We run a chain of noodle shops and want to shave knife-cut noodles by machine at the counter, beside the pot. We buy, operate and repair our own equipment, and need an automatic noodle shaving machine.

1. Volume is 500 machines a year, at a middle price.
2. In use, with all its movements, it fits a space 700 mm long, 470 mm wide and 950 mm high. Two people carry it, so it weighs 45 kg at most.
3. One loading is 5 kg of stiff dough. Staff press it on by hand with up to 200 N.
4. At full speed it cuts at least 250 noodles a minute, each at least 300 mm long. Speed is adjustable. Allow 20 N of cutting force for each noodle being cut.
5. Noodle thickness is set from the panel, from 1 to 3 mm.
6. The noodles fly straight into a pot standing in front of the machine.
7. No more than 8 mm of dough is left uncut.
8. It runs from a 230 V single-phase socket through a standard detachable appliance lead, and draws no more than 500 W.
9. It works in steam, flour dust and splashes, and is wiped down daily. Everything that touches dough is food-safe. The part that holds the dough comes off by hand, and the cutter with common hand tools.
10. One stop button, or a power cut, stops all motion. The machine never restarts by itself.
11. A hand cannot reach moving blades or a closing gap while the machine runs.
12. Our technicians repair it on site with hand tools. Motors, bearings and switches are catalogue items.

**Design reasoning**

## What the dough asks for

Stiff dough weighs about 1.2 kg a litre, so 5 kg is 4.2 litres. On a tray 376 mm long and 156 mm wide it stands 71 mm thick. The length gives noodles well over 300 mm.

Cutting two noodles per stroke needs 125 strokes a minute for 250 noodles. I design for 150. The load cases are 2 × 20 N at the blades and 200 N from hands on the tray.

## How blade and dough move

| Choice | Taken | Alternative | Why it loses |
|---|---|---|---|
| Blade path | Arc, on arms pivoted under the deck | Straight rail over the dough | Puts a 449 mm stroke's guides above open dough, in steam |
| Noodles per stroke | Two | One | Needs 250 strokes a minute instead of 125, with four times the acceleration |
| Tray | Convex, radius 464 mm | Flat | Leaves 464 − √(464² − 188²) = 40 mm of dough in the middle |
| Sideways step | Tray moves | Arms move | 130 mm of travel widens each deck slot from 36 to 166 mm |
| Swing drive | Crank and rod | Reversing servo | Must reverse the arms five times a second, and software sets the ends |

Tray and lift lean 25° toward the pot. The blades run at 468 mm radius. At full lift the tray's arc is concentric with them, so the gap is 4 mm all along.

The pivot lies 70 mm below the deck. The arms then need slots only 126 mm long, and stop 6.5 and 5.5 mm short of the ends. Twice the depth would nearly double the swept length.

## Swinging the arms

The tray spans 23.9° each side of the middle. A 30 mm crank on a 65 mm lever gives asin(30/65) = 27.5°, so the blades overrun each end by about 30 mm.

Both blades ask 2 × 20 N × 0.468 m = 19 N m. The 200 W, 9:1 gearmotor gives 10 N m at the crank, or 10 / 0.030 × 0.065 = 22 N m at mid-swing. That margin is thin, though the motor peaks at 15 N m.

I estimate up to 600 N in the rod, inertia included, still to be tested. A 6005 bearing beside the gearhead takes this side load. The rod's sealed crank end is rated at 1.9 kN. Right- and left-hand threads centre the swing without dismantling.

A 20 mm shaft in two UCFL204 units carries both arms, each keyed and clamped. The arms' roots are bonded over a 60 mm spigot and pinned at the neutral plane, because a weld there would sit where bending is highest. Cutting alone gives 20 N × 430 mm / 274 mm³ = 31 MPa at the spigot's foot, the weakest section. With inertia I estimate a 95 MPa stress range there, still to be tested.

## Raising and stepping the dough

The lift travels 94 mm on two 16 mm posts. Carriage, tray and dough weigh about 14 kg, or 124 N along the lift. Hands add 200 N. A 1.9 N m stepper at half torque, on a Tr16 × 4 screw of 35% efficiency, gives 0.95 × 2π / 0.004 × 0.35 = 520 N. The screw locks itself, so the lift needs no brake. One full step is 4/200 = 0.02 mm, which sets noodle thickness finely.

The blades are 40 mm apart and cut a groove about 13 mm wide at 2 mm depth. With 53 mm of travel each way they cover 106 + 40 + 13 = 159 mm, the whole tray. Moving about 8 kg at 2 m/s² takes 16 N, and the traverse gives 100 N. A 13 mm step at up to 100 mm/s then takes 0.13 + 0.05 = 0.18 s, within the 0.2 s return stroke. Each blade cuts three lanes side by side, then the tray jumps 53 mm past the other blade's lanes. That jump costs one stroke, so a layer of 12 noodles takes 7 strokes, or 150 × 12 / 7 = 257 noodles a minute. A tray 170 mm wide would hold a 13th lane, which costs a stroke for one noodle and leaves only 150 × 13 / 8 = 244.

The blades still swing during the jump, so the tray dips under them by a layer and its ridges, 4.5 mm for 2 mm noodles, and rises again. At 20 mm/s each way takes 0.23 s, of the 0.26 s between two cuts. Noodles of 3 mm ask 0.28 s, so there the blades may graze a ridge. To prevent that the lift must run faster than 5.5 / 0.26 = 21 mm/s, which has to be worked out from its motor's torque curve. On their way back the blades cross the dough before the dip is done, and at every 13 mm step too. The hinged stem then yields against its springs, at about 2 × 8 N × 9.7 / 49 = 3 N, and the blades slide over. All this is still to be tested.

## A cutter that gets out of the way

Both blades sit on one hinged stem. It hangs down to cut and flips up for loading. Two springs pass over centre and hold it in both positions. A wall in the fork takes the cutting force. The hinge pin is 5 mm thick: a 4 mm pin may be loaded past its yield point, and 5 mm brings the bending stress down to (4/5)³ = 51%. The pin is still to be tested, for if it breaks, the blades fly off. Each scoop rises 30° behind its edge, to lift the noodle and throw it forward. At mid-swing the edge moves at about 15.7 rad/s × 0.030 / 0.065 × 0.468 = 3.4 m/s.

## Water, flour and wires

The arm slots cannot be sealed, so a sloped shield under each leads drips away from the frame, and the floor has drain holes. Mains parts stay out of the space under the slots. Roofs with a wall on the uphill side cover the carriage slots.

The carriage's two cables, 5.8 and 3.8 mm, run through a conduit of 12 mm bore and hang in a loop. The arms carry no wires. Their tubes' inner ends would collect flour if left open, so food-grade silicone plugs are bonded in, flush with the ends. Before that, a dab of the same sealant fixes the crush sleeve round each bridge screw in line with its holes, for behind the plug it is out of reach.

The contactor and the stepper supply's relay are held in through the stop button. Pressing it, or a power cut, drops both, which cuts all three motors and closes the swing's spring brake. Only the start button pulls them in again.

## Making 500 a year

This volume does not pay for press tools or moulds. Skins are laser-cut and folded; most of the rest comes from bar, tube and plate.

| Pieces | Material | Process and what it asks |
|---|---|---|
| Hood, panels, covers, shields, slot roofs | 304, 1 mm | Laser, brake; simple straight folds |
| Tray skin; tray plate | 304, 1.2 and 3 mm | Laser, roll or fold; skin welded |
| Frame cheeks | S235, 4 mm | Laser; tabs locate seat and shelf for welding |
| Lift seat | S235, 6 mm blank | Faced to 5.5 mm and bored after welding |
| Crank, lever | C45 | Machined, keyways broached, zinc plated |
| Rocker shaft, tie rod, hinge pin | 303 | Bar work |
| Arms; hubs | 304 | Sawn tube; milled |
| Stem; blades | Acetal; 420, 0.6 mm | Milled; formed, hardened, ground |
| Lift posts, traverse rods | Hardened shaft steel | Sawn; posts tapped |
| Yoke, rod blocks, crank housing | 6061 | Milled |
| Lift plate, traverse table | 6061, 6 mm | Laser, drilled |

Motors, screws with nuts, bearings, rod ends, sensors, switches and supply are bought.

## Building and repairing it

The frame is welded, machined and painted. Lift, rocker shaft, gearmotor and linkage go in next, then shields and the wired electrics plate. Floor pan and hood follow. The carriage is built on the bench and screwed to the posts. Arms, cutter and tray come after, then the side panels slide in from behind and the rear panel closes them.

To reach the linkage, a technician takes off the rear panel first, then a side panel. One M4 bolt holds both blades. A damaged arm is changed together with its bonded hub.

## Check against the brief

| Need | Verdict |
|---|---|
| 1. Volume, price | Processes suit 500 a year; not costed |
| 2. Space | Met by the bare machine: about 627 × 418 × 831 mm, over every position of arms and cutter, with handles folded; to be worked out with the guard and the lead's plug |
| 2. Mass | To be weighed with the guard, which may take 7 kg: about 38 kg by estimate without it, over my 34 kg budget. The two handles sit 71 mm above the bench, below the centre of mass, so the machine can tip when carried: they must move up |
| 3. Dough, hand load | 5 kg fits; stiffness under 200 N at the tray's ends to be tested |
| 4. Output | Output only just reached by the sum, so not yet shown: 150 × 2 = 300 noodles a minute while both blades cut, and 150 × 12 / 7 = 257 over a whole layer, if the crank holds at least 250 × 7 / 12 = 146 turns a minute under load. A knob at the rear adjusts the speed. Length met, over 370 mm; torque margin, the tray's dip during the jump and the blades' way back over the dough to be tested |
| 5. Thickness | Set by two buttons on the deck, in 0.02 mm steps; 1 to 3 mm to be tested on dough |
| 6. Into the pot | To be tested |
| 7. Leftover | 4 mm gap plus about 2 mm of ridges; to be tested |
| 8. Supply | Inlet met; 200 W motor and 150 W supply leave 150 W for losses, but the motor's 1.9 A is already 437 VA: its real input has to be worked out with the supply's, then tested |
| 9. Hygiene | Removal met: tray by four hand nuts, cutter by two screws; food safety, cleaning, steam, flour dust and splashes to be tested |
| 10. Stop | Met by the circuit; stopping time to be tested |
| 11. Hand safety | **Missed** |
| 12. Repair | Met: hand tools and catalogue units; the pressed crank bearing is changed with its housing |

Hand safety matters most. The blades are open, the arms can shear a finger at the slot ends, and the carriage can press a hand, although its lower stop leaves 25 mm over the bush caps. An interlocked guard that keeps the machine within 700 × 470 × 950 mm and 45 kg, with its switch in the stop circuit, must be added before kitchen use. Its outlet must pass the noodles to the pot but no hand to the blades, which is to be tested.

The model still lacks this guard, and its handles are still too low.

One trade-off stays: lift and traverse run without encoders, relying on end sensors.

design.py (build123d, millimetres) builds the pieces and their assembly, and ends with product, the parts list, where each made piece names the folder of its shop programs. Its other words: bodies: what moves as one, the first standing still; joins: how the copies of a body hold; joints: a tree, each at 0 in the pose drawn; holds_by: the pair that keeps a setting, or hand, or load; stops: copies that meet at the end of a range; loops: pins that close a linkage; couples: gears, screws, belts and cables; springs: their two ends; cables: drawn only; order: each copy with the way it comes from, and how far; show: about six seconds of the product at work; carries: the load of its use; yearly: how many are made in a year; spec: the ratings, loads, sizes and flows of such a product; drives: what moves each axis; tools: tool points with their payload; unit: two parts of one bought reducer or screw. Part 1 of 4:

FILE: design.py
"""Automatic noodle shaving machine: two arms swing a pair of scoop blades over a tilted tray, which steps sideways and rises."""

import math
from math import acos, asin, atan2, cos, degrees, hypot, radians, sin, sqrt, tan

from build123d import *


# ---------------------------------------------------------------- Sizes of bought units, from their data sheets
# Push button, 22 mm
BUTTON_BARREL = 22  # barrel thread, major diameter
BUTTON_HEAD = 25  # head diameter
BUTTON_HEAD_H = 2.2  # head height
BUTTON_BUTTON = 17  # button diameter
BUTTON_RAISE = 0.3  # how far the button stands above the head
BUTTON_TRAVEL = 3  # button travel
BUTTON_THREAD_L = 16  # threaded length behind the panel's front
BUTTON_DEPTH = 30  # depth behind the panel's front, without the tabs
BUTTON_TABS = [[x, y] for y in (3.5, -3.5) for x in (-5.5, 0, 5.5)]  # tabs' places, x and y: a row for each of its two contacts
BUTTON_TAB_L = 7  # tab length
BUTTON_NUT = 25  # nut across flats
BUTTON_PANEL = 2  # panel thickness for which the nut is drawn
BUTTON_RING = []  # diameter of the light ring, on lit sizes

# IEC 60320 C14 inlet with switch and fuse
INLET_W = 50  # overall width
INLET_H = 51.5  # overall height
INLET_CORE = 31  # width of the flange without its screw lugs
INLET_T = 3  # flange thickness
INLET_CUT_W = 27.5  # cut-out width
INLET_CUT_H = 47.5  # cut-out height
INLET_CUT_R = 2  # largest corner radius of the cut-out
INLET_SCREWS = [-20, 20]  # screws from the middle, along x; none if it snaps in
INLET_SCREW = 3.4  # screw hole, countersunk for M3
INLET_CLIPS = []  # sides with a snap, -1 and 1; none if it is screwed
INLET_PANEL = 5  # panel thickness (snap-in: exact, screwed: the most)
INLET_INLET_Y = -13.5  # middle of the inlet from the middle of the cut-out
INLET_FUSE_Y = [0.3]  # middle of the fuse drawer; none without a fuse
INLET_SWITCH_Y = 14  # middle of the switch
INLET_TILT = 9  # the rocker's tilt to either side
INLET_BEHIND = 24  # depth of the body behind the panel's outside
INLET_TAB = 4.8  # tab width, 0.8 thick
INLET_TAB_L = 8  # tab length

# Fan
FAN_S = 60  # side of the square frame
FAN_T = 25  # depth of the frame
FAN_P = 50  # pitch of the four screw holes
FAN_HOLE = 4.3  # screw hole
FAN_FL = 4  # thickness of each of the two flanges
FAN_RIB = 8  # sleeve round each screw hole, from flange to flange
FAN_BORE = 57  # air duct's inner diameter
FAN_HUB = 31  # rotor hub's diameter
FAN_BLADES = 7  # blades
FAN_ARMS = 3  # struts that hold the motor
FAN_ARM = 3  # depth of the struts
FAN_WIRE = 1.2  # lead's outer diameter

# Power supply
SUPPLY_L = 159  # length
SUPPLY_W = 97  # width
SUPPLY_H = 30  # height
SUPPLY_HOLES = [[-58.5, -38.5], [-58.5, 38.5], [58.5, -38.5], [58.5, 38.5]]  # threaded holes in the base, x and y
SUPPLY_THREAD = 3  # their thread
SUPPLY_SCREW_IN = 2  # how deep a screw may enter the base
SUPPLY_ENDS = 7  # screw terminals
SUPPLY_PITCH = 9.5  # terminals, centre to centre
SUPPLY_STEP = 17  # length of the terminals' end
SUPPLY_VENTS = [16, 10]  # ventilation holes along and across
SUPPLY_VENT_X = -8.5  # middle of the ventilation holes
SUPPLY_FAN = []  # fan diameter; none if it cools by itself

# Ring terminal, 0.5 to 1.5 mm2
TAG_HOLE = 4.3  # hole in the ring
TAG_B = 8  # ring's outer diameter
TAG_T = 0.75  # ring thickness
TAG_F = 7  # from the stud's axis to the sleeve
TAG_H = 10  # sleeve length
TAG_BARREL = 3.3  # barrel's outer diameter; its bore is BARREL - 2 T
TAG_BARREL_L = 4.8  # barrel length
TAG_SLEEVE = 4.3  # sleeve diameter before crimping

# Grommets
GROMMET_HOLE, WIPER_HOLE = 30, 22  # hole in the panel
GROMMET_RIM = 3  # from the hole to the bore, and to the flange's edge
GROMMET_F = 2.2  # flange thickness, each side

# Rubber foot
FOOT_D = 30  # diameter at the product
FOOT_D2 = 25.2  # diameter at the floor
FOOT_H = 15  # height of the foot, without the stud
FOOT_STUD = 8  # stud thread: M
FOOT_L = 20  # stud length
FOOT_PLATE = 2  # plate thickness

# Rod end M10
ROD_END_D = 10  # bore in the ball (H7)
ROD_END_TH = 10  # thread
ROD_END_B = 14  # ball width
ROD_END_C = 10.5  # eye width
ROD_END_HEAD, BALL_RACE_HEAD = 26, 30  # eye diameter: with a lined seat, and with a sealed ball race
ROD_END_BALL = 19.05  # ball diameter
ROD_END_H = 43  # ball's centre to the end of the shank
ROD_END_TL = 20  # thread length
ROD_END_NECK = 15  # shank diameter
ROD_END_AF = 17  # hexagon across flats
ROD_END_HEX = 6.5  # hexagon length

# Bearing unit UCFL204
UCFL_A = 113  # length of the flange
UCFL_W = 60  # width of the flange
UCFL_E = 90  # bolt spacing
UCFL_HOLE = 12  # bolt hole
UCFL_G = 12  # flange thickness
UCFL_HUB = 25.5  # height of the housing
UCFL_I = 15  # height of the bearing's middle
UCFL_BORE = 20  # shaft diameter
UCFL_SEAT = 47  # ball seat of the insert
UCFL_B = 31  # inner ring's length
UCFL_SHORT = 12.7  # inner ring from the middle to its short end
UCFL_BO = 17  # insert's outer ring width
UCFL_RIM = 28.2  # inner ring's outside
UCFL_GRUB = 6  # two grub screws, 120 degrees apart
UCFL_KEY = 3  # hexagon key for them
UCFL_END = 4.8  # grub screws from the long end

# Lift motor, NEMA 23
LIFT_MOTOR_S = 56.4  # side of the square flange
LIFT_MOTOR_L = 76  # body length behind the flange's face
LIFT_MOTOR_P = 47.14  # pitch of the four screw holes
LIFT_MOTOR_HOLE = 5.1  # screw hole: thread's diameter (NEMA 8 to 17, tapped) or through hole (23, 34)
LIFT_MOTOR_DEEP = 5  # depth of the screw hole
LIFT_MOTOR_PILOT = 38.1  # centring boss's diameter
LIFT_MOTOR_PH = 1.6  # centring boss's height
LIFT_MOTOR_D = 8  # shaft diameter
LIFT_MOTOR_SL = 21  # shaft's length from the flange's face
LIFT_MOTOR_FLAT = 7.5  # from the flat, or the keyway's floor, to the shaft's far side; equal to D if round
LIFT_MOTOR_CUT = 8  # width of the flat or keyway
LIFT_MOTOR_CL = 15  # length of the flat or keyway from the shaft's end
LIFT_MOTOR_FRONT = 5  # front end cap's thickness
LIFT_MOTOR_REAR = 14  # rear end cap's thickness
LIFT_MOTOR_CH = 4  # chamfer of the four corners
LIFT_MOTOR_HEAD = 4.8  # room cut in the corners for screw heads, radius; 0 if the holes are tapped
LIFT_MOTOR_WIRE = 1.5  # lead's outer diameter

# Traverse motor, NEMA 23
CROSS_MOTOR_S = 56.4  # side of the square flange
CROSS_MOTOR_L = 41  # body length behind the flange's face
CROSS_MOTOR_P = 47.14  # pitch of the four screw holes
CROSS_MOTOR_HOLE = 5.1  # screw hole: thread's diameter (NEMA 8 to 17, tapped) or through hole (23, 34)
CROSS_MOTOR_DEEP = 5  # depth of the screw hole
CROSS_MOTOR_PILOT = 38.1  # centring boss's diameter
CROSS_MOTOR_PH = 1.6  # centring boss's height
CROSS_MOTOR_D = 6.35  # shaft diameter
CROSS_MOTOR_SL = 21  # shaft's length from the flange's face
CROSS_MOTOR_FLAT = 5.85  # from the flat, or the keyway's floor, to the shaft's far side; equal to D if round
CROSS_MOTOR_CUT = 6.35  # width of the flat or keyway
CROSS_MOTOR_CL = 15  # length of the flat or keyway from the shaft's end
CROSS_MOTOR_FRONT = 5  # front end cap's thickness
CROSS_MOTOR_REAR = 14  # rear end cap's thickness
CROSS_MOTOR_CH = 4  # chamfer of the four corners
CROSS_MOTOR_HEAD = 4.8  # room cut in the corners for screw heads, radius; 0 if the holes are tapped
CROSS_MOTOR_WIRE = 1.5  # lead's outer diameter

# Housed ball bush SC12UU
SLIDER_SHAFT = 12  # shaft diameter (h6, hardened)
SLIDER_H = 15  # shaft's centre from the seat
SLIDER_W = 42  # width
SLIDER_L = 36  # length along the shaft
SLIDER_T = 28  # overall height
SLIDER_WING = 24  # height at the screws
SLIDER_D = 21  # bush diameter
SLIDER_LB = 30  # length of the bush or bushes inside
SLIDER_BX = 30.5  # screws' pitch across
SLIDER_BY = 26  # screws' pitch along the shaft
SLIDER_TH = 5  # thread in the seat
SLIDER_DEEP = 12  # thread depth
SLIDER_HOLE = 4.3  # hole on through the block, for a smaller screw from the far side

# Nylon P-clip
P_CLIP_D, MAINS_CLIP_D = 10, 5  # diameter of the cable or bundle that it holds
P_CLIP_W = 10  # width of the band
P_CLIP_T = 1.2  # thickness of the band
P_CLIP_BEND = 1  # inner radius of the upper leg's bend
P_CLIP_HOLE = 4.4  # screw hole
P_CLIP_HX = 8  # from the cable's side to the screw
P_CLIP_END = 13  # from the cable's side to the legs' end

# ---------------------------------------------------------------- Sizes
# Metric screws: pitch, clearance hole, and the sheet's hole for a clinch nut
PITCH = {3: 0.5, 4: 0.7, 5: 0.8, 6: 1, 8: 1.25, 10: 1.5}
CLEAR = {3: 3.4, 4: 4.5, 5: 5.5, 6: 6.6, 8: 9, 10: 11}
CLINCH_HOLE = {4: 5.4, 5: 6.4}
STANDOFF_HOLE, STANDOFF_H = 4.2, 10
SAFETY = {4: (4.3, 7, 0.5), 6: (6.4, 10, 0.7), 8: (8.4, 13, 0.8), 10: (10.5, 16, 1)}  # serrated safety washers: bore, outside, thickness

# Base: x runs from the nose to the rear
BASE_L, BASE_W, BASE_H = 420, 400, 320
NOSE_H, SLOPE_RUN = 210, 175
FOOT_Y = 152
SKIN, PAN_T = 1, 1.5
SEAM = 0.4  # gap beside a folded edge
TRIM, PAN_RIM = 17, 20  # the folded edges that lap over the side panels
LIP, LIP_W, REAR_RETURN = 22, 384, 12  # hidden flanges at front and rear
HALF_W, DECK, FLOOR = BASE_W / 2, FOOT_H + BASE_H, FOOT_H + PAN_T
NOSE, CREASE = (0, FOOT_H + NOSE_H), (SLOPE_RUN, DECK)
SLOPE = atan2(BASE_H - NOSE_H, SLOPE_RUN)
SLOT_X, SLOT_L, SLOT_W = 244, 126, 36
LOW_SCREW_Z, HIGH_SCREW_Z = FOOT_H + 11.5, DECK - 10.5
SIDE_SCREWS = [(25, LOW_SCREW_Z), (403, LOW_SCREW_Z), (197, HIGH_SCREW_Z), (393, HIGH_SCREW_Z)]
LIP_SCREW_X, LIP_SCREW_YS = 13, (-150, 0, 150)
REAR_SCREWS = [(y, z) for z in (LOW_SCREW_Z, HIGH_SCREW_Z) for y in LIP_SCREW_YS]
SIGHT_D, BOND_AT = 24, (61, 70)
PANE_D, PANE_T, DRAIN_D = 48, 2, 8
HOOD_EARTH, PAN_EARTH, REAR_EARTH, FRAME_EARTH = (LIP_SCREW_X, 90), (406, -20), (9, 135), (325, 150)  # M4 earth points
HANDLE_AT, HANDLE_HOLES = (222, 71), [(x, y) for x in (-26, 26) for y in (-9.5, 9.5)]
DOUBLER_W, DOUBLER_REACH, DOUBLER_T = 120, (-50, 24), 2
BAIL_W, BAIL_H, BAIL_D, BAIL_OFF = 79, 33, 5, 5
BUTTON_HOLE, BUTTON_X, BUTTON_PITCH = 22.3, 396, 37
BUTTON_YS = [BUTTON_PITCH * (k - 2.5) for k in range(6)]
STOP_AT = (347, -172)
VENT_X, VENT_L, VENT_W, VENT_PITCH, VENT_COUNT = 140, 90, 6, 16, 11  # air inlet in the floor
BREAKER_AT, BREAKER_BOSS_D, BREAKER_BOSS_Z, BREAKER_SCREW_Z = (-168, 237), 12, 24, 39
KNOB_AT, FAN_AT = (-176, 149), (-145, 91)
FAN_HOLES = [(i * FAN_P / 2, j * FAN_P / 2) for i in (-1, 1) for j in (-1, 1)]
COWL_SIDE, COWL_DEEP = 80, 34
INLET_AT = (-20, 80)
MAINS_CLIP_AT = (-125, BREAKER_AT[1] + BREAKER_BOSS_Z)  # keeps the cores from inlet to breaker off the linkage
MAINS_CLIP_STUD = (MAINS_CLIP_AT[0], MAINS_CLIP_AT[1] - MAINS_CLIP_D / 2 - P_CLIP_HX)

# Tilted frame: its origin is the rocker shaft, u lies along the tray's chord and w along the lift
TILT, ARM_LEAN = 25, 21.5
PIVOT = (291, DECK - 70)
LIFT_RANGE = (-3, 91)  # at its lowest the carriage leaves a finger 25 over the bush caps, and 42 over the pedestal
TRAVERSE_HALF, TRAY_Y = 65, -57


def tilted(u, w):
    """x and z of a place in the tilted frame."""
    a = radians(TILT)
    return PIVOT[0] + u * cos(a) - w * sin(a), PIVOT[1] + u * sin(a) + w * cos(a)


def deck_w(u):
    """w of a place on the deck."""
    return (DECK - PIVOT[1] - u * sin(radians(TILT))) / cos(radians(TILT))


# Frame
CHEEK_Y, CHEEK_T, CHEEK_FLANGE = 118, 4, 24
CHEEK_OUT = CHEEK_Y + CHEEK_T
CHEEK_X, CHEEK_FLANGE_Z = (60, 347), (52, 262)
CHEEK_NOSE_Z, CHEEK_NECK_W = 160, 55
WINDOWS = [((266, 80), (124, 64)), ((138, 46), (104, 26))]  # in the near cheek: middle and size
MOTOR_WINDOW = ((157, 104), (124, 118))  # the gearmotor goes in through the far cheek
HAND_HOLE_AT, HAND_HOLE = (195, 212), 60
TAB_L, TAB_PLAY, SEAT_TAB_U = 30, 0.2, -8  # tabs in slots set seat and shelf on the cheeks for welding
SILL, SILL_T, SILL_HOLE, FOOT_BRACKET_L = 30, 3, 17, 72
SILL_L = 2 * FOOT_Y + SILL
FEET = [(x, y) for x in (CHEEK_X[0] - SILL_HOLE, CHEEK_X[1] + SILL_HOLE) for y in (-FOOT_Y, FOOT_Y)]
SEAT_U, SEAT_W, SEAT_BLANK, SEAT_T = (-82, 20), 142, 6, 5.5  # it is faced and bored after welding
SEAT_UNDER, SEAT_BORE, SEAT_WINDOW_AT, SEAT_WINDOW = SEAT_W - SEAT_T, 23, (-8, 27), (32, 138)
RIB_H, RIB_T, RIB_SCREW_W, RIB_SCREW_YS = 23, 6, 122, [52 * k for k in range(-2, 3)]
SHELF_W, SHELF_B, SHELF_ACCESS = -80, 70, (40, 70, 74)  # a window's width, length and place on each side
PEDESTAL_W, PEDESTAL_U = 284, (SEAT_U[0] - SKIN, 26)
OPENING_U = (SEAT_U[0] - 0.3, SEAT_U[1] + 2)  # in the hood, inside the pedestal's seam
SHIELD_X, SHIELD_TOP, SHIELD_L, SHIELD_OUT, SHIELD_FALL = 242, DECK - 7, 134, 33, 15
SHIELD_LEG, SHIELD_PITCH, SHIELD_SCREW = (38, 24), 22, 17

# Swing drive
SHAFT_D, SHAFT_L, KEY_W, KEY_L, KEY_Y, KEY_SINK = 20, 350, 6, 28, 158.5, 3.5
KEYWAY_TO, KEY_GRIP = SHAFT_D / 2 + 2.8, 0.02  # DIN 6885, with P9 seats in the shafts
LEVER_R, THROW, ROD_L = 65, 30, 190  # 55 degrees of swing, which ends 6 and 5 short of the deck slots' ends
BEARING_WASHER_T = 2  # M10 bolts clamp the UCFL204 units, once the shaft is set from the lift seat with a gauge
LEVER_T, LEVER_Y, LEVER_BOSS, LEVER_EYE, LEVER_EAR, LEVER_SLIT, LEVER_SCREW = 12, -144, 40, 26, (33, 26), 2, 24.5
CRANK_D, CRANK_T, CRANK_HUB_D, CRANK_HUB_L, CRANK_BORE, CRANK_KEY, CRANK_KEYWAY_TO = 90, 10, 31, 20, 15, 5, 9.8
B6005, SEAT_GRIP = (25, 32, 47, 12), 0.02  # the crank's own bearing, in an N7 seat and on a j6 journal; it takes the rod's 600 N off the gearhead's shaft
CRANK_L, CRANK_SCREW_Z = CRANK_HUB_L + CRANK_T, (B6005[3] + CRANK_HUB_L) / 2
FLAG_R, SPACER_D, SPACER_BORE, SPACER_L, ROD_END_IN = 38, 16, 10.2, 4, 15
TIE_D, TIE_THREAD_L, TIE_RELIEF, TIE_BAR_HOLE = 12, 26, (7.6, 3), 4
TIE_L = ROD_L - 2 * (ROD_END_H - ROD_END_IN)
ROD_Y = LEVER_Y - LEVER_T - SPACER_L - ROD_END_B / 2
GEARHEAD, GEAR_OFFSET, GEAR_PCD, GEAR_BOSS, GEAR_BOSS_H = 90, 18, 104, 34, 7
GEAR_BOLTS = [(i * GEAR_PCD / sqrt(8), j * GEAR_PCD / sqrt(8) - GEAR_OFFSET) for i in (-1, 1) for j in (-1, 1)]
CRANK_HOUSING = [(47, 29), (47, 8), (20, -30)]  # half its outline
CRANK_HOUSING_T, CRANK_HOUSING_RELIEF, CRANK_HOUSING_SINK = 16, (41, 0.5), (14, 9)
CRANK_HOUSING_BOLTS = GEAR_BOLTS[1::2]
HALF_SWING = degrees(asin(THROW / LEVER_R))
SWING_POSE = TILT - ARM_LEAN
CRANK_UW = (-ROD_L, -sqrt(LEVER_R**2 - THROW**2))  # in line with both dead centres, so both strokes take the same time
CRANK_AT = tilted(*CRANK_UW)
FLAG_TURN = -90 - TILT  # the flag passes its sensor when the arms are at the rear
FLAG_AT = (FLAG_R * cos(radians(FLAG_TURN)), FLAG_R * sin(radians(FLAG_TURN)))

# Arms and cutter
TUBE, TUBE_WALL, ARM_L, ARM_Y, ARM_GAP = 15, 1.5, 500, 165.5, 120
HUB_W, HUB_H, HUB_NECK, HUB_NECK_H, HUB_TOP, HUB_SPLIT, HUB_SCREW, CAP_H = 52, 14, 20, 32, 38, 0.5, 19, 16
# The arm's root is not welded: its tube is bonded over a spigot and pinned in the neutral plane
HUB_T, SPIGOT_L, SPIGOT_LEAD, ARM_PIN_D, ARM_PIN_L, ARM_PIN_AT = TUBE - 2 * TUBE_WALL - 0.2, 60, 1.5, 4, 16, 8
BRIDGE_T, BRIDGE_LEG_Y, BRIDGE_END_Y, BRIDGE_SCREW_Y, BRIDGE_BAR = 3, 65, 84, 76, (21, 34)
BRIDGE_LAND = 13.5  # a leg runs straight this far from each bend, to lie on the die
SLEEVE_D, SLEEVE_L = 8, TUBE - 2 * TUBE_WALL - 0.1
ARM_PLUG_L = 8  # ends short of the crush sleeve
# Twin cutter
HINGE_R, BLADE_DROP = 517, 49
BLADE_R = HINGE_R - BLADE_DROP  # 17 under the arm ends, and 14 under their screws
BLADE_PITCH = 40  # with 53 of traverse each way and a groove 13 wide, the two blades shave 159: the whole tray
BLADE_SET = 30  # the scoop rises behind its edge, so that it peels the noodle off and throws it up and forward
BLADE_T, BLADE_W, SCOOP_R, BEVEL_L, BEVEL_LAND = 0.6, 12, 10, 2, 0.12
BLADE_BOLT, BLADE_DOWEL, BLADE_TOP = 9, 16, 20  # along the legs, from the scoop's middle
BLADE_OUT, BLADE_SLEEVE_D, DOWEL_D, DOWEL_L, GRIP_D, GRIP_L, GRIP_TAP = SCOOP_R + BLADE_T, 8, 3, 22, 10, 22, 16
FORK_W, FORK_T, FORK_L, FORK_SCREW = 29, 12, 35, (25.5, 7)
STEM_W, STEM_T, STEM_PLAY = BLADE_PITCH - 2 * BLADE_OUT, 10, 0.2
STEM_FOOT = [(-STEM_T / 2, -11), (-13, -22), (-9, -34), (1, -34), (STEM_T / 2, -14)]
HINGE_D, HINGE_PLAY, HINGE_HEAD, CLIP = 5, 0.05, (7, 1.5), (3.2, 0.6)  # DIN 6799 3.2
ANCHOR_D, ANCHOR_L, ANCHOR_AT, SPRING_ARM, SPRING_Y = 3, 25, (30, -3), 10, 22.5
SPRING_D, SPRING_WIRE, SPRING_COILS, SPRING_FREE = 7.5, 0.9, 18, 20.5  # 8 N each on the hanging stem, nearly twice what the swing asks
SPRING_L = hypot(ANCHOR_AT[0], SPRING_ARM - ANCHOR_AT[1]) - ANCHOR_D

POST_U, POST_Y, POST_D, POST_SINK = -53, 100, 16, 2
BUSH_D, BUSH_L, BUSH_FLANGE, BUSH_FLANGE_T, BUSH_PCD = 28, 70, 37, 6, 38  # LMK16LUU
BUSH_HOLES = [(i * BUSH_PCD / sqrt(8), j * BUSH_PCD / sqrt(8)) for i in (-1, 1) for j in (-1, 1)]
CARRIAGE_W = 188  # underside of the carriage
RING_D, RING_BORE, RING_CHAMFER, RING_H = 30, 16.5, 4, 12
BEAD = 2  # silicone between each flange and the pedestal
YOKE_TOP, YOKE_T, YOKE_L, YOKE_B, YOKE_BOSS = SEAT_W + BUSH_FLANGE_T - BUSH_L - LIFT_RANGE[1], 12, 228, 32, 56
POST_L = CARRIAGE_W - YOKE_TOP + POST_SINK
LIFT_LEAD, LIFT_NUT_D, LIFT_NUT_FLANGE = 4, 28, 8  # Tr16 x 4
HOUSING_D, HOUSING_H, HOUSING_BORE, HOUSING_PCD = 42, 20, 21, 34
HOUSING_HOLES = [(i * HOUSING_PCD / sqrt(8), j * HOUSING_PCD / sqrt(8)) for i in (-1, 1) for j in (-1, 1)]
B6000, B608 = (10, 15.1, 26, 8), (8, 12.5, 22, 7)  # bore, inner ring, outside, width; their seats are H7, and the outer rings are shut in
NEMA_BORE, NEMA_HOLES = 38.2, [(i * LIFT_MOTOR_P / 2, j * LIFT_MOTOR_P / 2) for i in (-1, 1) for j in (-1, 1)]  # NEMA 23
SENSOR_GAP = 0.8  # aluminium is sensed at 40% of the range for steel; set by the sensor's thread
LIFT_SENSORS = [(POST_U - 8, YOKE_TOP - YOKE_T), (POST_U, YOKE_TOP + LIFT_RANGE[1] - YOKE_T)]  # the last layers are counted on from the upper one
LIFT_STOP = (POST_U + 7, YOKE_TOP - YOKE_T + LIFT_RANGE[0] - 4)  # an M8 screw in each cheek, on which the yoke lands
CONDUIT_AT, CONDUIT_D, CONDUIT_BORE, CONDUIT_L, CONDUIT_HOLE = (-22, -68), 16, 12, 164, 30
CONDUIT_OUT, CONDUIT_THREAD_L, CONDUIT_PITCH = 10, 20, 1.5  # its end stands out of the lift plate for a lock nut

# Carriage
COVER_U, COVER_L, COVER_W, COVER_H, COVER_SCREW_H = 18, 272, 280, 108, 11
PLATE_T, PLATE_L, PLATE_W = 6, 266, 277
PLATE_TOP = CARRIAGE_W + PLATE_T
TABLE_U, ROD_SPAN, ROD_D, ROD_H, SCREW_H = 10, 204, 12, 53, 32  # heights over the lift plate
ROD_US = (TABLE_U - ROD_SPAN / 2, TABLE_U + ROD_SPAN / 2)
BLOCK_T, BLOCK_W, BLOCK_H, BLOCK_PITCH = 10, 36, 66, 22
BLOCK_Y = COVER_W / 2 - SKIN - BLOCK_T / 2
SLIDER_Y = BLOCK_Y - BLOCK_T / 2 - TRAVERSE_HALF - SLIDER_L / 2
SLIDERS = [(u, y) for u in ROD_US for y in (-SLIDER_Y, SLIDER_Y)]
SLIDER_HOLES = [(u + i * SLIDER_BX / 2, y + j * SLIDER_BY / 2) for u, y in SLIDERS for i in (-1, 1) for j in (-1, 1)]
TABLE_W, TABLE_L, TABLE_B, TABLE_ACCESS_D = PLATE_TOP + ROD_H + SLIDER_H, 246, 128, 16
MOUNT_Y, MOUNT_SIDE, SUPPORT_Y, SUPPORT_H, SUPPORT_BORE, BRACKET_Y = 81, 64, -114, 49, 18, -30
BRACKET_DROP, TRAVERSE_LEAD, T8_NUT_D, T8_PCD = 20.5, 8, 10.2, 16  # Tr8 x 8
T8_HOLES = [(i * T8_PCD / sqrt(8), j * T8_PCD / sqrt(8)) for i in (-1, 1) for j in (-1, 1)]
KEEPERS = [(side * 10.3, SCREW_H + side * 10.3) for side in (-1, 1)]  # two washers lap over the 608's outer ring
END_SENSORS = [(TABLE_U - 22, BRACKET_Y + side * TRAVERSE_HALF) for side in (-1, 1)]
END_SENSOR_PITCH, STRIP_AT, STRIP_PITCH = 10, (-45, -10), 78
STANDS, STAND_D, STAND_L, COVER_SLOT, SLOT_SPARE = [(u, y) for u in (-35, 75) for y in (-20, 20)], 12, 31, 15, 2
SLOT_US = [u for u, y in STANDS if y > 0]
ROOF_L, ROOF_H, ROOF_EAVE, ROOF_WALL, ROOF_FOOT, ROOF_HOLES = 212, 14, -17, 12, 26, [(20, y) for y in (-85, 0, 85)]
SADDLE_REACH, SADDLE_T, SADDLE_TONGUE, SADDLE_HEAD, SADDLE_TAP = 28, 14, 5, 12, 11
SADDLES = [(u - SADDLE_REACH, y) for u, y in STANDS]

# Tray: at full lift its arc is concentric with the blade's path
BLADE_GAP, TRAY_T, TRAY_L, TRAY_W, TRAY_LIP = 4, 1.2, 376, 156, 15
TRAY_R = BLADE_R - BLADE_GAP
TRAY_END = sqrt(TRAY_R**2 - (TRAY_L / 2) ** 2) - TRAY_LIP  # from the arc's centre to the tray's lower edge
TRAY_BASE = TRAY_END - LIFT_RANGE[1]
TRAY_INNER = TRAY_W - 2 * TRAY_T
BAND_H, BAND_WING = 8, 72
SADDLE_W = TABLE_W + PLATE_T + STAND_L
SADDLE_H = round(TRAY_BASE - SADDLE_W)
CRADLE_W, CRADLE_T, CRADLE_L, CRADLE_B = SADDLE_W + SADDLE_H, 3, 364, 110
CRADLE_RIM, CRADLE_RIM_L, CRADLE_WINDOWS = 20, 300, ((-112, 72), (-8, 84), (104, 88))
BEARER_B, STUDS = 28, [(u, y) for u in (-168, 168) for y in (-40, 40)]

# Electrics, as y and z on their plate
BACK_X, BACK_T, BACK_W, BACK_Z = CHEEK_X[1] + 2 * CHEEK_T, 2, 284, (44, 292)
BACK_SCREWS = [(y, z) for y in (-134, 134) for z in (70, 245)]
SUPPLY_AT = (-75, 208)
SUPPLY_SCREWS = [(SUPPLY_AT[0] + y, SUPPLY_AT[1] - x) for x, y in SUPPLY_HOLES]
CONTACTOR_AT, CONTACTOR_HOLES = (-80, 84), [(-17.5, -33), (17.5, 33)]
RELAY_AT, RELAY_PITCH, RELAY_H = (-45.5, 84), 46, 35
DRIVERS, DRIVER_PITCH = [(32, 108), (97, 108)], 79
BOARD_AT, BOARD, BOARD_T, BOARD_HOLES = (52, 245), (120, 80), 1.6, [(y, side * z) for y, z in ((-55, 35), (0, 22), (55, 35)) for side in (-1, 1)]
SOCKETS = {  # keyed sockets on the board: place and number of pins
    **{name: (10 * k - 44, 33, 2) for k, name in enumerate(("start", "pause", "up", "down", "thicker", "thinner"))},
    "stop": (19, 33, 4), "knob": (33, 33, 3), "fan": (45, 33, 2), "supply": (-44, -33, 2), "coil": (-34, -33, 2), "lift": (-21, -33, 4),
    "traverse": (-6, -33, 4), "speed": (8, -33, 3), "crank": (20, -33, 3), "low": (32, -33, 3), "high": (44, -33, 3), "carriage": (49, -18, 4),
}
GROMMET_AT, LOOP_CLIP_AT = (85, 178), (-50, 170)
EARTH_AT, EARTH_PITCH = (15, 178), 66
PACK_AT, PACK_PITCH = (274, 80), 92  # speed controller, as x and z inside the far cheek, which walls it off from the arm's slot

# ---------------------------------------------------------------- Features that several pieces share
UP = (Align.CENTER, Align.CENTER, Align.MIN)
DOWN = (Align.CENTER, Align.CENTER, Align.MAX)
WAYS = {"+z": (0, 0, 0), "-z": (180, 0, 0), "+x": (0, 90, 0), "-x": (0, -90, 0), "+y": (-90, 0, 0), "-y": (90, 0, 0)}


def at(x, y, z, way="+z", turn=0):
    """A place whose z axis points that way."""
    return Location((x, y, z), WAYS[way]) * Rot(0, 0, turn)


def around(centre, offsets):
    return [(centre[0] + a, centre[1] + b) for a, b in offsets]


def bent(points, t):
    """Section of folded sheet: one face runs through the points, the metal lies to its left; inside radius t."""
    face = [Vector(*p) for p in points]
    ways = [(b - a).normalized() for a, b in zip(face, face[1:])]
    lefts = [Vector(-v.Y, v.X) for v in ways]
    back = [face[0] + lefts[0] * t, *(p + (a + b) * (t / (1 + a.dot(b))) for p, a, b in zip(face[1:], lefts, lefts[1:])), face[-1] + lefts[-1] * t]
    with BuildSketch() as section:
        Polygon(*face, *back[::-1], align=None)
        for k in range(1, len(face) - 1):
            outside, inside = (face[k], back[k]) if ways[k - 1].cross(ways[k]).Z > 0 else (back[k], face[k])
            fillet(section.vertices().sort_by_distance(inside)[0], t)
            fillet(section.vertices().sort_by_distance(outside)[0], 2 * t)
    return section.sketch


def flange(x0, x1, t, leg):
    """A square bend from x0 to x1 along the outer corner line, and its leg: an outline in XY, or its height."""
    if not isinstance(leg, list):
        leg = [(x0, 2 * t), (x1, 2 * t), (x1, leg), (x0, leg)]
    with BuildPart() as fold:
        with BuildSketch(Plane.YZ.offset(x0)):
            with Locations((2 * t, -2 * t)):
                Circle(2 * t)
                Circle(t, mode=Mode.SUBTRACT)
                Rectangle(2 * t, 2 * t, align=(Align.MAX, Align.MIN), mode=Mode.INTERSECT)
        extrude(amount=x1 - x0)
        with BuildSketch():
            Polygon(*leg, align=None)
        extrude(amount=t, dir=(0, 0, -1))
    return fold.part


def edge(origin, outward, leg=(0, 0, -1)):
    """The plane of a flange that faces outward and whose leg points that way."""
    return Plane(origin, x_dir=Vector(leg).cross(Vector(outward)), z_dir=outward)


def wall(half, t, height, past):
    """A box's wall on a side of that half length; its leg runs past the bend to close the corners."""
    bend = half - 2 * t
    return flange(-bend, bend, t, [(-bend - past, 2 * t), (bend + past, 2 * t), (bend + past, height), (-bend - past, height)])


def tapped(d, deep):
    """A blind tapped hole, drilled three pitches deeper than its thread."""
    core, drilled = (d - PITCH[d]) / 2, deep + 3 * PITCH[d]
    with BuildPart() as hole:
        with BuildSketch(Plane.XZ):
            Polygon((0, 0), (d / 2, 0), (d / 2, -deep), (core, -deep), (core, -drilled), (0, -drilled - core * tan(radians(20))), align=None)
        revolve(axis=Axis.Z)
    return hole.part


def holes(places, d):
    with Locations(*places):
        Circle(d / 2, mode=Mode.SUBTRACT)


# ---------------------------------------------------------------- Base
CREASE_U = (CREASE[0] - PIVOT[0]) * cos(radians(TILT)) + (DECK - PIVOT[1]) * sin(radians(TILT))


def make_hood():
    """Front, slope and deck in one sheet, with edges that are folded down over the side and rear panels."""
    outline = [(BASE_L + SKIN, DECK - TRIM), (BASE_L + SKIN, DECK), CREASE, NOSE, (0, FLOOR), (LIP, FLOOR)]
    corners = [Vector(x, 0, z) for x, z in outline[1:-1]]
    turns = [radians(90), SLOPE, radians(90) - SLOPE, radians(90)]
    with BuildPart() as hood:
        extrude(Plane.XZ * bent(outline, SKIN), amount=HALF_W - 2 * SKIN, both=True)
        for side in (-1, 1):  # the end flanges are narrower, so that the side panels slide past them
            with Locations((BASE_L - SKIN - SEAM, side * HALF_W, DECK)):
                Box(LIP, BASE_W - LIP_W, 3 * TRIM, align=(Align.MIN, Align.CENTER, Align.CENTER), mode=Mode.SUBTRACT)
            with Locations((0, side * HALF_W, FLOOR + 2 * SKIN + SEAM)):
                Box(3 * LIP, BASE_W - LIP_W, TRIM, align=DOWN, mode=Mode.SUBTRACT)
        for k, (a, b) in enumerate(zip(corners, corners[1:])):
            length = (b - a).length
            near = [2 * SKIN * tan(turn / 2) + SEAM for turn in turns[k : k + 2]]
            far = [TRIM * tan(turns[j] / 2) + SEAM if j in (1, 2) else near[j - k] for j in (k, k + 1)]
            leg = [(near[0], 2 * SKIN), (length - near[1], 2 * SKIN), (length - far[1], TRIM), (far[0], TRIM)]
            trim = Plane(a - Vector(0, HALF_W), x_dir=b - a, z_dir=(0, -1, 0)) * flange(near[0], length - near[1], SKIN, leg)
            add([trim, trim.mirror(Plane.XZ)])
        with BuildSketch(Plane.XY.offset(DECK)):
            with Locations((SLOT_X, -ARM_Y), (SLOT_X, ARM_Y)):
                RectangleRounded(SLOT_L, SLOT_W, 1)
            with Locations(STOP_AT, *[(BUTTON_X, y) for y in BUTTON_YS]):
                Circle(BUTTON_HOLE / 2)
        extrude(amount=-SKIN, mode=Mode.SUBTRACT)
        with BuildSketch(Plane.XZ):  # opening for the lift seat, under the pedestal
            front = Vector(*CREASE) - Vector(cos(SLOPE), sin(SLOPE)) * (CREASE_U - OPENING_U[0]) / cos(SLOPE - radians(TILT))
            rear = tilted(OPENING_U[1], deck_w(OPENING_U[1]))[0]
            across = Vector(-sin(SLOPE), cos(SLOPE)) * 4
            Polygon(front + across, front - across, (rear, DECK - 8), (rear, DECK + 4), (CREASE[0], DECK + 4), align=None)
        extrude(amount=CHEEK_OUT + 1.5, both=True, mode=Mode.SUBTRACT)
        with BuildSketch(Plane.XZ):
            with Locations(*SIDE_SCREWS[2:]):
                Circle(CLEAR[5] / 2)
        extrude(amount=HALF_W, both=True, mode=Mode.SUBTRACT)
        with Locations(*[at(BASE_L + SKIN, y, z, "+x") for y, z in REAR_SCREWS[3:]]):
            Hole(CLEAR[4] / 2, SKIN)
        with Locations(*[at(LIP_SCREW_X, y, FLOOR, "-z") for y in LIP_SCREW_YS]):
            Hole(CLINCH_HOLE[4] / 2, SKIN)
        with Locations(at(*HOOD_EARTH, FLOOR, "-z")):
            Hole(2, SKIN)
    return hood.part


def make_floor_pan():
    half, rear = HALF_W - SKIN + PAN_T, BASE_L - SKIN
    with BuildPart() as pan:
        with BuildSketch(Plane.XY.offset(FOOT_H)):
            with Locations((SKIN, 0)):
                Rectangle(rear - 2 * PAN_T - SKIN, 2 * half - 4 * PAN_T, align=(Align.MIN, Align.CENTER))
            holes(FEET, CLEAR[8])
            holes([(LIP_SCREW_X, y) for y in LIP_SCREW_YS], CLEAR[4])
            holes([PAN_EARTH], 4)
            holes([(SLOT_X, -ARM_Y), (SLOT_X, ARM_Y)], DRAIN_D)  # under the arms' slots
            with Locations((VENT_X, 0)):
                with GridLocations(0, VENT_PITCH, 1, VENT_COUNT):
                    SlotOverall(VENT_L, VENT_W, mode=Mode.SUBTRACT)
        extrude(amount=PAN_T)
        rim = edge((0, -half, FOOT_H), (0, -1, 0), (0, 0, 1)) * flange(TRIM + SEAM, rear - 2 * PAN_T, PAN_T, PAN_RIM)
        add([rim, rim.mirror(Plane.XZ)])
        add(edge((rear, 0, FOOT_H), (1, 0, 0), (0, 0, 1)) * flange(-LIP_W / 2, LIP_W / 2, PAN_T, PAN_RIM))
        with Locations(*[at(x, side * half, z, way) for x, z in SIDE_SCREWS[:2] for side, way in ((-1, "-y"), (1, "+y"))]):
            Hole(CLEAR[5] / 2, PAN_T)
        with Locations(*[at(rear, y, z, "+x") for y, z in REAR_SCREWS[:3]]):
            Hole(CLINCH_HOLE[4] / 2, PAN_T)
    return pan.part


def make_side_panel():
    inset, low = 2 * SKIN + 0.5, FLOOR + PAN_T + 0.5
    with BuildPart() as panel:
        with BuildSketch() as outline:
            Polygon((inset, low), (BASE_L, low), (BASE_L, DECK - inset), (SLOPE_RUN + inset * tan(SLOPE / 2), DECK - inset),
                    (inset, NOSE[1] - inset * tan((radians(90) - SLOPE) / 2)), align=None)
            fillet(outline.vertices(), 1)
            holes(SIDE_SCREWS, CLINCH_HOLE[5])
            holes(around(HANDLE_AT, HANDLE_HOLES), CLEAR[4])
            holes([tilted(0, -LEVER_R)], SIGHT_D)  # shows the lever's pin at mid-swing
            holes([BOND_AT], CLEAR[4])
        extrude(amount=SKIN)
    return panel.part


def make_sight_pane():  # keeps fingers off the lever
    with BuildPart() as pane:
        Cylinder(PANE_D / 2, PANE_T, align=UP)
    return pane.part


def make_handle_doubler():  # spreads the handle's pull down to the floor pan's rim
    with BuildPart() as doubler:
        with BuildSketch():
            with Locations((0, sum(DOUBLER_REACH) / 2)):
                RectangleRounded(DOUBLER_W, DOUBLER_REACH[1] - DOUBLER_REACH[0], 8)
            holes(HANDLE_HOLES, CLINCH_HOLE[4])
        extrude(amount=DOUBLER_T)
    return doubler.part


def make_rear_panel():
    half, low, high = HALF_W - 2 * SKIN, FOOT_H + 1, DECK - 3 * SKIN
    with BuildPart() as panel:
        with BuildSketch():
            with Locations((0, (low + high) / 2)):
                Rectangle(2 * half - 4 * SKIN, high - low)
            holes(REAR_SCREWS[:3] + around(BREAKER_AT, [(0, -BREAKER_SCREW_Z), (0, BREAKER_SCREW_Z)]), CLEAR[4])
            holes(around(BREAKER_AT, [(0, -BREAKER_BOSS_Z), (0, BREAKER_BOSS_Z)]), BREAKER_BOSS_D + 0.5)
            holes([KNOB_AT], BUTTON_HOLE)
            holes([REAR_EARTH, MAINS_CLIP_STUD], 4)
            holes(around(INLET_AT, [(y, 0) for y in INLET_SCREWS]), CLEAR[3])
            holes(REAR_SCREWS[3:] + around(FAN_AT, FAN_HOLES), CLINCH_HOLE[4])
            with Locations(INLET_AT):
                RectangleRounded(INLET_CUT_W, INLET_CUT_H, 1, mode=Mode.SUBTRACT)
            for k, length in zip(range(-2, 3), (34, 50, 54, 50, 34)):  # the fan's grille
                with Locations((FAN_AT[0], FAN_AT[1] + 10 * k)):
                    SlotOverall(length, 7.5, mode=Mode.SUBTRACT)
        extrude(amount=-SKIN)
        turned = edge((-half, 0, 0), (-1, 0, 0)) * flange(low + PAN_RIM, high - TRIM, SKIN, REAR_RETURN)
        add([turned, turned.mirror(Plane.YZ)])
    return panel.part


def make_fan_cowl():
    """Open at the bottom."""
    half, bend = COWL_SIDE / 2, COWL_SIDE / 2 - 2 * SKIN
    with BuildPart() as cowl:
        with BuildSketch():
            Polygon((-bend, -half), (bend, -half), (bend, bend), (-bend, bend), align=None)
        extrude(amount=-SKIN)
        side = edge((-half, 0, 0), (-1, 0, 0)) * flange(-half, bend, SKIN, [(-half, 2 * SKIN), (half, 2 * SKIN), (half, COWL_DEEP), (-half, COWL_DEEP)])
        add([side, side.mirror(Plane.YZ)])
        add(edge((0, half, 0), (0, 1, 0)) * wall(half, SKIN, COWL_DEEP, SKIN - SEAM))
    return cowl.part


def make_pedestal():
    """The wedge over the lift seat. Its lower edge follows deck and slope, and is welded to them all round, as are its corners."""
    front, rear, half, top = PEDESTAL_U[0], PEDESTAL_U[1], PEDESTAL_W / 2, SEAT_W + SKIN
    nose_drop = top - deck_w(CREASE_U) + (CREASE_U - front - SKIN) * tan(SLOPE - radians(TILT))
    with BuildPart() as pedestal:
        with BuildSketch():
            with Locations(((front + rear) / 2, 0)):
                Rectangle(rear - front - 4 * SKIN, PEDESTAL_W - 4 * SKIN)
            with Locations((POST_U, -POST_Y), (POST_U, POST_Y)):
                RectangleRounded(BUSH_FLANGE + 2 * BEAD, BUSH_FLANGE + 2 * BEAD, 4 + BEAD, mode=Mode.SUBTRACT)
            holes([CONDUIT_AT], WIPER_HOLE)
        extrude(amount=-SKIN)
        leg = [(-rear, 2 * SKIN), (-front, 2 * SKIN), (-front, nose_drop), (-CREASE_U, top - deck_w(CREASE_U)), (-rear, top - deck_w(rear))]
        side = edge((0, -half, 0), (0, -1, 0)) * flange(2 * SKIN - rear, -front - 2 * SKIN, SKIN, leg)
        add([side, side.mirror(Plane.XZ)])
        add(edge((front, 0, 0), (-1, 0, 0)) * wall(half, SKIN, nose_drop, SKIN - SEAM))
        add(edge((rear, 0, 0), (1, 0, 0)) * wall(half, SKIN, top - deck_w(rear - SKIN), SKIN - SEAM))
        with Locations(*[at(front, y, RIB_SCREW_W - top, "-x") for y in RIB_SCREW_YS]):
            Hole(CLEAR[6] / 2, SKIN)
    return pedestal.part


def make_splash_shield():
    fall = radians(SHIELD_FALL)
    section = bent([(SHIELD_OUT, -SHIELD_OUT * tan(fall)), (0, 0), (0, -SHIELD_LEG[1])], SKIN)
    with BuildPart() as shield:
        extrude(Plane.YZ * section, amount=SHIELD_LEG[0] / 2, both=True)
        with BuildSketch(Plane.XY.rotated((-SHIELD_FALL, 0, 0))):
            root = 2 * SKIN * tan((radians(90) + fall) / 2) + SKIN
            with Locations((0, root)):
                Rectangle(SHIELD_L, SHIELD_OUT / cos(fall) - root, align=(Align.CENTER, Align.MIN))
        extrude(amount=-SKIN)
        with Locations(*[at(x, 0, -SHIELD_SCREW, "-y") for x in (-SHIELD_PITCH / 2, SHIELD_PITCH / 2)]):
            Hole(CLEAR[4] / 2, SKIN)
    return shield.part


# ---------------------------------------------------------------- Frame
BEARING_BOLTS = [tilted(0, -UCFL_E / 2), tilted(0, UCFL_E / 2)]


def cheek(drilled, cut, windows):
    with BuildPart() as plate:
        with BuildSketch():
            Polygon((CHEEK_X[0], FLOOR), (CHEEK_X[1], FLOOR), (CHEEK_X[1], CHEEK_FLANGE_Z[1] + 8), tilted(SEAT_U[1], CHEEK_NECK_W), tilted(SEAT_U[1], SEAT_UNDER),
                    tilted(SEAT_U[0], SEAT_UNDER), tilted(SEAT_U[0], CHEEK_NECK_W), (CHEEK_X[0], CHEEK_NOSE_Z), align=None)
            with Locations(Location(tilted(SEAT_TAB_U, SEAT_UNDER), TILT)):
                Rectangle(TAB_L, 2 * (SEAT_T - 0.5))
            with Locations(Location(tilted(POST_U, SHELF_W + CHEEK_T / 2), TILT)):
                Rectangle(TAB_L + TAB_PLAY, CHEEK_T + TAB_PLAY, mode=Mode.SUBTRACT)
            for place, size in windows:
                with Locations(place):
                    RectangleRounded(*size, 8, mode=Mode.SUBTRACT)
            holes([HAND_HOLE_AT], HAND_HOLE)
            holes([PIVOT], SHAFT_D + 15)
            holes(BEARING_BOLTS, CLEAR[10])
            for place, d in cut + [(place, d) for place, d, pitch in drilled]:
                holes([place], d)
        extrude(amount=CHEEK_T)
        add(edge((BACK_X, 0, 0), (1, 0, 0), (0, 0, 1)) * flange(*CHEEK_FLANGE_Z, CHEEK_T, CHEEK_FLANGE))
        with Locations(*[at(BACK_X, z, y - CHEEK_Y, "+x") for y, z in BACK_SCREWS if y > 0]):
            Hole(2, CHEEK_T)
    return plate.part


SHIELD_TAPS = [((SHIELD_X + x, SHIELD_TOP - SHIELD_SCREW), 4, PITCH[4]) for x in (-SHIELD_PITCH / 2, SHIELD_PITCH / 2)]
STOP_TAP = (tilted(*LIFT_STOP), 8, PITCH[8])
NEAR_TAPS = SHIELD_TAPS + [STOP_TAP, ((CRANK_AT[0], CRANK_AT[1] + FLAG_R), 8, 1)]
PACK_SCREWS = around(PACK_AT, [(-PACK_PITCH / 2, 0), (PACK_PITCH / 2, 0)])
FAR_TAPS = SHIELD_TAPS + [STOP_TAP] + [(tilted(u, w), 8, 1) for u, w in LIFT_SENSORS] + [(place, 4, PITCH[4]) for place in PACK_SCREWS + [FRAME_EARTH]]


def make_near_cheek():
    return cheek(NEAR_TAPS, [(CRANK_AT, GEAR_BOSS + 0.3), *[(place, CLEAR[8]) for place in around(CRANK_AT, GEAR_BOLTS)]], WINDOWS)


def make_far_cheek():
    with BuildPart() as plate:
        add(cheek(FAR_TAPS, [], [MOTOR_WINDOW]))
        mirror(about=Plane.XY, mode=Mode.REPLACE)
    return plate.part


def angle_iron(length, feet):
    with BuildPart() as bar:
        with BuildSketch(Plane.YZ):
            Polygon((0, 0), (SILL, 0), (SILL, SILL_T), (SILL_T, SILL_T), (SILL_T, SILL), (0, SILL), align=None)
        extrude(amount=length / 2, both=True)
        with Locations(*[(x, SILL_HOLE, SILL_T) for x in feet]):
            Hole(CLEAR[8] / 2, SILL_T)
    return bar.part


def make_sill():
    return angle_iron(SILL_L, (-FOOT_Y, FOOT_Y))


def make_foot_bracket():
    """The rear stays open between the cheeks, so that a driver reaches the lift's screws from below."""
    return angle_iron(FOOT_BRACKET_L, (0,))


def seat_outline(bush_bore):
    with BuildSketch() as outline:
        with Locations((sum(SEAT_U) / 2, 0)):
            Rectangle(SEAT_U[1] - SEAT_U[0], 2 * CHEEK_OUT)
        with Locations((SEAT_TAB_U, -CHEEK_OUT), (SEAT_TAB_U, CHEEK_OUT)):
            Rectangle(TAB_L + TAB_PLAY, 2 * CHEEK_T + TAB_PLAY, mode=Mode.SUBTRACT)
        holes([(POST_U, -POST_Y), (POST_U, POST_Y)], bush_bore)
        with Locations(SEAT_WINDOW_AT):
            RectangleRounded(*SEAT_WINDOW, 10, mode=Mode.SUBTRACT)
        holes([(POST_U, 0)], SEAT_BORE)
        holes([CONDUIT_AT], CONDUIT_HOLE)
    return outline.sketch


BUSH_TAPS = [place for y in (-POST_Y, POST_Y) for place in around((POST_U, y), BUSH_HOLES)]


def make_lift_seat():
    """Its face, both H7 seats for the bushes and the countersinks that centre the thrust housing are cut in one setting."""
    with BuildPart() as seat:
        extrude(seat_outline(BUSH_D), amount=-SEAT_T)
        with Locations((POST_U, -POST_Y), (POST_U, POST_Y)):
            CounterSinkHole(BUSH_D / 2, BUSH_D / 2 + 0.35, counter_sink_angle=90)
        with Locations(*BUSH_TAPS):
            Hole(2)
        with Locations(*around((POST_U, 0), HOUSING_HOLES)):
            CounterSinkHole(CLEAR[4] / 2, 4.5, counter_sink_angle=90)
    return seat.part


def make_seat_rib():
    with BuildPart() as rib:
        with BuildSketch():
            Rectangle(2 * CHEEK_Y, RIB_H, align=(Align.CENTER, Align.MAX))
            holes([(y, RIB_SCREW_W - SEAT_UNDER) for y in RIB_SCREW_YS], 6)
        extrude(amount=RIB_T)
    return rib.part

def make_motor_shelf():
    with BuildPart() as shelf:
        with BuildSketch():
            Rectangle(SHELF_B, 2 * CHEEK_Y)
            Rectangle(TAB_L, 2 * CHEEK_OUT)
            holes([(0, 0)], NEMA_BORE + 1)  # the motor is lined up with the screw, which takes up the weldment's error
            holes(NEMA_HOLES, 4)
            with Locations((0, -SHELF_ACCESS[2]), (0, SHELF_ACCESS[2])):  # a driver reaches the posts' screws
                RectangleRounded(*SHELF_ACCESS[:2], 6, mode=Mode.SUBTRACT)
        extrude(amount=CHEEK_T)
    return shelf.part


UNIT_SCREWS = around(CONTACTOR_AT, CONTACTOR_HOLES) + [(y, z + side * DRIVER_PITCH / 2) for y, z in DRIVERS for side in (-1, 1)]
UNIT_SCREWS += around(RELAY_AT, [(0, -RELAY_PITCH / 2), (0, RELAY_PITCH / 2)])
EARTH_SCREWS = around(EARTH_AT, [(-EARTH_PITCH / 2, 0), (EARTH_PITCH / 2, 0)])
LOOP_CLIP_STUD = (LOOP_CLIP_AT[0], LOOP_CLIP_AT[1] + P_CLIP_D / 2 + P_CLIP_HX)


def make_electrics_plate():
    with BuildPart() as plate:
        with BuildSketch():
            with Locations((0, sum(BACK_Z) / 2)):
                RectangleRounded(BACK_W, BACK_Z[1] - BACK_Z[0], 5)
            holes(BACK_SCREWS, CLEAR[4])
            holes(SUPPLY_SCREWS, CLEAR[3])
            holes(around(BOARD_AT, BOARD_HOLES), STANDOFF_HOLE)
            holes(UNIT_SCREWS + EARTH_SCREWS, CLINCH_HOLE[4])
            holes([LOOP_CLIP_STUD], 4)
            holes([GROMMET_AT], GROMMET_HOLE)
        extrude(amount=-BACK_T)
    return plate.part


def make_controller_board():  # its parts and sockets are not drawn here
    with BuildPart() as board:
        with BuildSketch():
            RectangleRounded(*BOARD, 2)
            holes(BOARD_HOLES, 3.2)
        extrude(amount=BOARD_T)
    return board.part


# ---------------------------------------------------------------- Swing drive
def make_rocker_shaft():
    with BuildPart() as shaft:
        Cylinder(SHAFT_D / 2, SHAFT_L)
        chamfer(shaft.edges().filter_by(GeomType.CIRCLE), 1)
        with BuildSketch(Plane.XZ.offset(KEY_SINK - SHAFT_D / 2)):
            with Locations((0, -KEY_Y), (0, KEY_Y)):
                SlotOverall(KEY_L, KEY_W - KEY_GRIP, rotation=90)
        extrude(amount=-KEY_SINK, mode=Mode.SUBTRACT)
    return shaft.part


def lever_outline():
    lean = (LEVER_BOSS - LEVER_EYE) / 2 / LEVER_R
    out = sqrt(1 - lean**2)
    with BuildSketch() as outline:
        Circle(LEVER_BOSS / 2)
        with Locations((0, -LEVER_R)):
            Circle(LEVER_EYE / 2)
        Polygon(*[(side * d / 2 * out, y - d / 2 * lean) for side, d, y in ((1, LEVER_EYE, -LEVER_R), (1, LEVER_BOSS, 0), (-1, LEVER_BOSS, 0), (-1, LEVER_EYE, -LEVER_R))], align=None)
        Rectangle(*LEVER_EAR, align=(Align.MIN, Align.CENTER))
        fillet(outline.vertices().filter_by(lambda v: v.X > 0 and abs(abs(v.Y) - LEVER_EAR[1] / 2) < 0.01), 4.2)
    return outline.sketch


def make_lever():
    """Keyed to the rocker shaft and clamped by a screw across its slit."""
    with BuildPart() as lever:
        extrude(lever_outline(), amount=LEVER_T)
        with BuildSketch():
            Circle(SHAFT_D / 2)
            Rectangle(KEY_W, KEYWAY_TO, align=(Align.CENTER, Align.MIN))
            Rectangle(LEVER_EAR[0], LEVER_SLIT, align=(Align.MIN, Align.CENTER))
            with Locations((0, -LEVER_R)):
                Circle(5)
        extrude(amount=LEVER_T, mode=Mode.SUBTRACT)
        with Locations(at(LEVER_SCREW, 0, LEVER_T / 2, "+y")):
            Cylinder(CLEAR[6] / 2, LEVER_EAR[1], align=UP, mode=Mode.SUBTRACT)
            Cylinder(3, LEVER_EAR[1] / 2, align=DOWN, mode=Mode.SUBTRACT)
    return lever.part


def make_crank():
    with BuildPart() as crank:
        Cylinder(B6005[0] / 2, B6005[3], align=UP)
        with Locations((0, 0, CRANK_HUB_L)):
            Cylinder(CRANK_HUB_D / 2, CRANK_HUB_L - B6005[3], align=DOWN)
            Cylinder(CRANK_D / 2, CRANK_T, align=UP)
        Hole(CRANK_BORE / 2)
        chamfer(crank.edges().filter_by(GeomType.CIRCLE).filter_by(lambda e: e.radius > CRANK_HUB_D or not 1 < e.center().Z < CRANK_L - 1), 0.5)
        with BuildSketch():
            Rectangle(CRANK_KEYWAY_TO, CRANK_KEY, align=(Align.MIN, Align.CENTER))
            with Locations((THROW, 0)):
                Circle(5)
            with Locations(FLAG_AT):
                Circle(3)
        extrude(amount=CRANK_L, mode=Mode.SUBTRACT)
        with Locations(at(0, 0, CRANK_SCREW_Z, "+x")):
            Cylinder(2.5, CRANK_HUB_D / 2, align=UP, mode=Mode.SUBTRACT)  # set screw on the key
    return crank.part


def crank_housing_outline():
    with BuildSketch() as outline:
        Polygon(*CRANK_HOUSING[::-1], *[(-x, y) for x, y in CRANK_HOUSING], align=None)
        fillet(outline.vertices(), 8)
    return outline.sketch


def make_crank_housing():
    """Centred on the gearhead's boss, and held by its two upper bolts."""
    with BuildPart() as housing:
        extrude(crank_housing_outline(), amount=CRANK_HOUSING_T)
        with Locations((0, 0, CRANK_HOUSING_T)):
            CounterBoreHole(GEAR_BOSS / 2, CRANK_HOUSING_RELIEF[0] / 2, B6005[3] + CRANK_HOUSING_RELIEF[1])
            Cylinder((B6005[2] - SEAT_GRIP) / 2, B6005[3], align=DOWN, mode=Mode.SUBTRACT)
            with Locations(*CRANK_HOUSING_BOLTS):
                CounterBoreHole(CLEAR[8] / 2, CRANK_HOUSING_SINK[0] / 2, CRANK_HOUSING_SINK[1])
        chamfer(housing.edges().filter_by(GeomType.CIRCLE).filter_by(lambda e: e.radius > GEAR_BOSS / 2 - 1 and not 1 < e.center().Z < CRANK_HOUSING_T - 1), 0.35)
    return housing.part


def make_tie_rod():
    """M10 right-hand at +z and left-hand at -z; a bar in the cross hole turns it to centre the swing."""
    end, neck = TIE_L / 2, TIE_L / 2 - TIE_THREAD_L
    with BuildPart() as rod:
        with BuildSketch(Plane.XZ):
            Polygon((0, 0), (TIE_D / 2, 0), (TIE_D / 2, neck - TIE_RELIEF[1]), (TIE_RELIEF[0] / 2, neck - TIE_RELIEF[1]), (TIE_RELIEF[0] / 2, neck),
                    (5, neck), (5, end - 1), (4, end), (0, end), align=None)
            mirror(about=Plane.XZ)
        revolve(axis=Axis.Z)
        with Locations(at(0, 0, 0, "+x")):
            Hole(TIE_BAR_HOLE / 2)
    return rod.part


def make_pin_spacer():
    """Stands a rod end off its crank or lever, and bears the pin's preload."""
    with BuildPart() as spacer:
        Cylinder(SPACER_D / 2, SPACER_L, align=UP)
        Hole(SPACER_BORE / 2)
    return spacer.part


# ---------------------------------------------------------------- Arms and cutter
def hub_outline():
    top = HUB_TOP + SPIGOT_L
    half = [(HUB_W / 2, HUB_SPLIT), (HUB_W / 2, HUB_H), (HUB_NECK / 2, HUB_H), (HUB_T / 2, HUB_NECK_H), (HUB_T / 2, top - SPIGOT_LEAD), (HUB_T / 2 - SPIGOT_LEAD, top)]
    with BuildSketch() as outline:
        Polygon(*half, *[(-x, y) for x, y in half[::-1]], align=None)
        for (x, y), radius in zip(half[1:], (1, 4.2, 20)):
            fillet([outline.vertices().sort_by_distance((side * x, y, 0))[0] for side in (-1, 1)], radius)
        Circle(SHAFT_D / 2, mode=Mode.SUBTRACT)
    return outline.sketch


def make_arm_hub():
    with BuildPart() as hub:
        extrude(hub_outline(), amount=HUB_T / 2, both=True)
        Box(KEY_W, 2 * KEYWAY_TO, HUB_T, mode=Mode.SUBTRACT)
        with Locations(at(-HUB_SCREW, HUB_H, 0, "+y"), at(HUB_SCREW, HUB_H, 0, "+y")):
            Hole(CLEAR[6] / 2, HUB_H)
        with Locations((0, HUB_TOP + ARM_PIN_AT)):
            Hole(ARM_PIN_D / 2)
    return hub.part


def cap_outline():
    with BuildSketch() as outline:
        with Locations((0, -HUB_SPLIT)):
            Rectangle(HUB_W, CAP_H - HUB_SPLIT, align=(Align.CENTER, Align.MAX))
        fillet(outline.vertices().group_by(Axis.Y)[0], 2)
        Circle(SHAFT_D / 2, mode=Mode.SUBTRACT)
    return outline.sketch


def make_hub_cap():
    with BuildPart() as cap:
        extrude(cap_outline(), amount=HUB_T / 2, both=True)
        with Locations(at(-HUB_SCREW, 0, 0, "+y"), at(HUB_SCREW, 0, 0, "+y")):
            Hole(3)
    return cap.part


def mitred_tube(length):
    """Square tube from z = 0 to a mitre whose middle is at that length and whose long side is -y."""
    with BuildPart() as tube:
        with BuildSketch():
            RectangleRounded(TUBE, TUBE, TUBE_WALL)
            Rectangle(TUBE - 2 * TUBE_WALL, TUBE - 2 * TUBE_WALL, mode=Mode.SUBTRACT)
        extrude(amount=length + TUBE)
        split(bisect_by=Plane((0, 0, length), z_dir=(0, 1, 1)), keep=Keep.BOTTOM)
    return tube.part


UPRIGHT_L, ARM_END_L, ARM_END_HOLE = ARM_L - TUBE / 2 - HUB_TOP, ARM_Y - ARM_GAP / 2, BRIDGE_SCREW_Y - ARM_GAP / 2
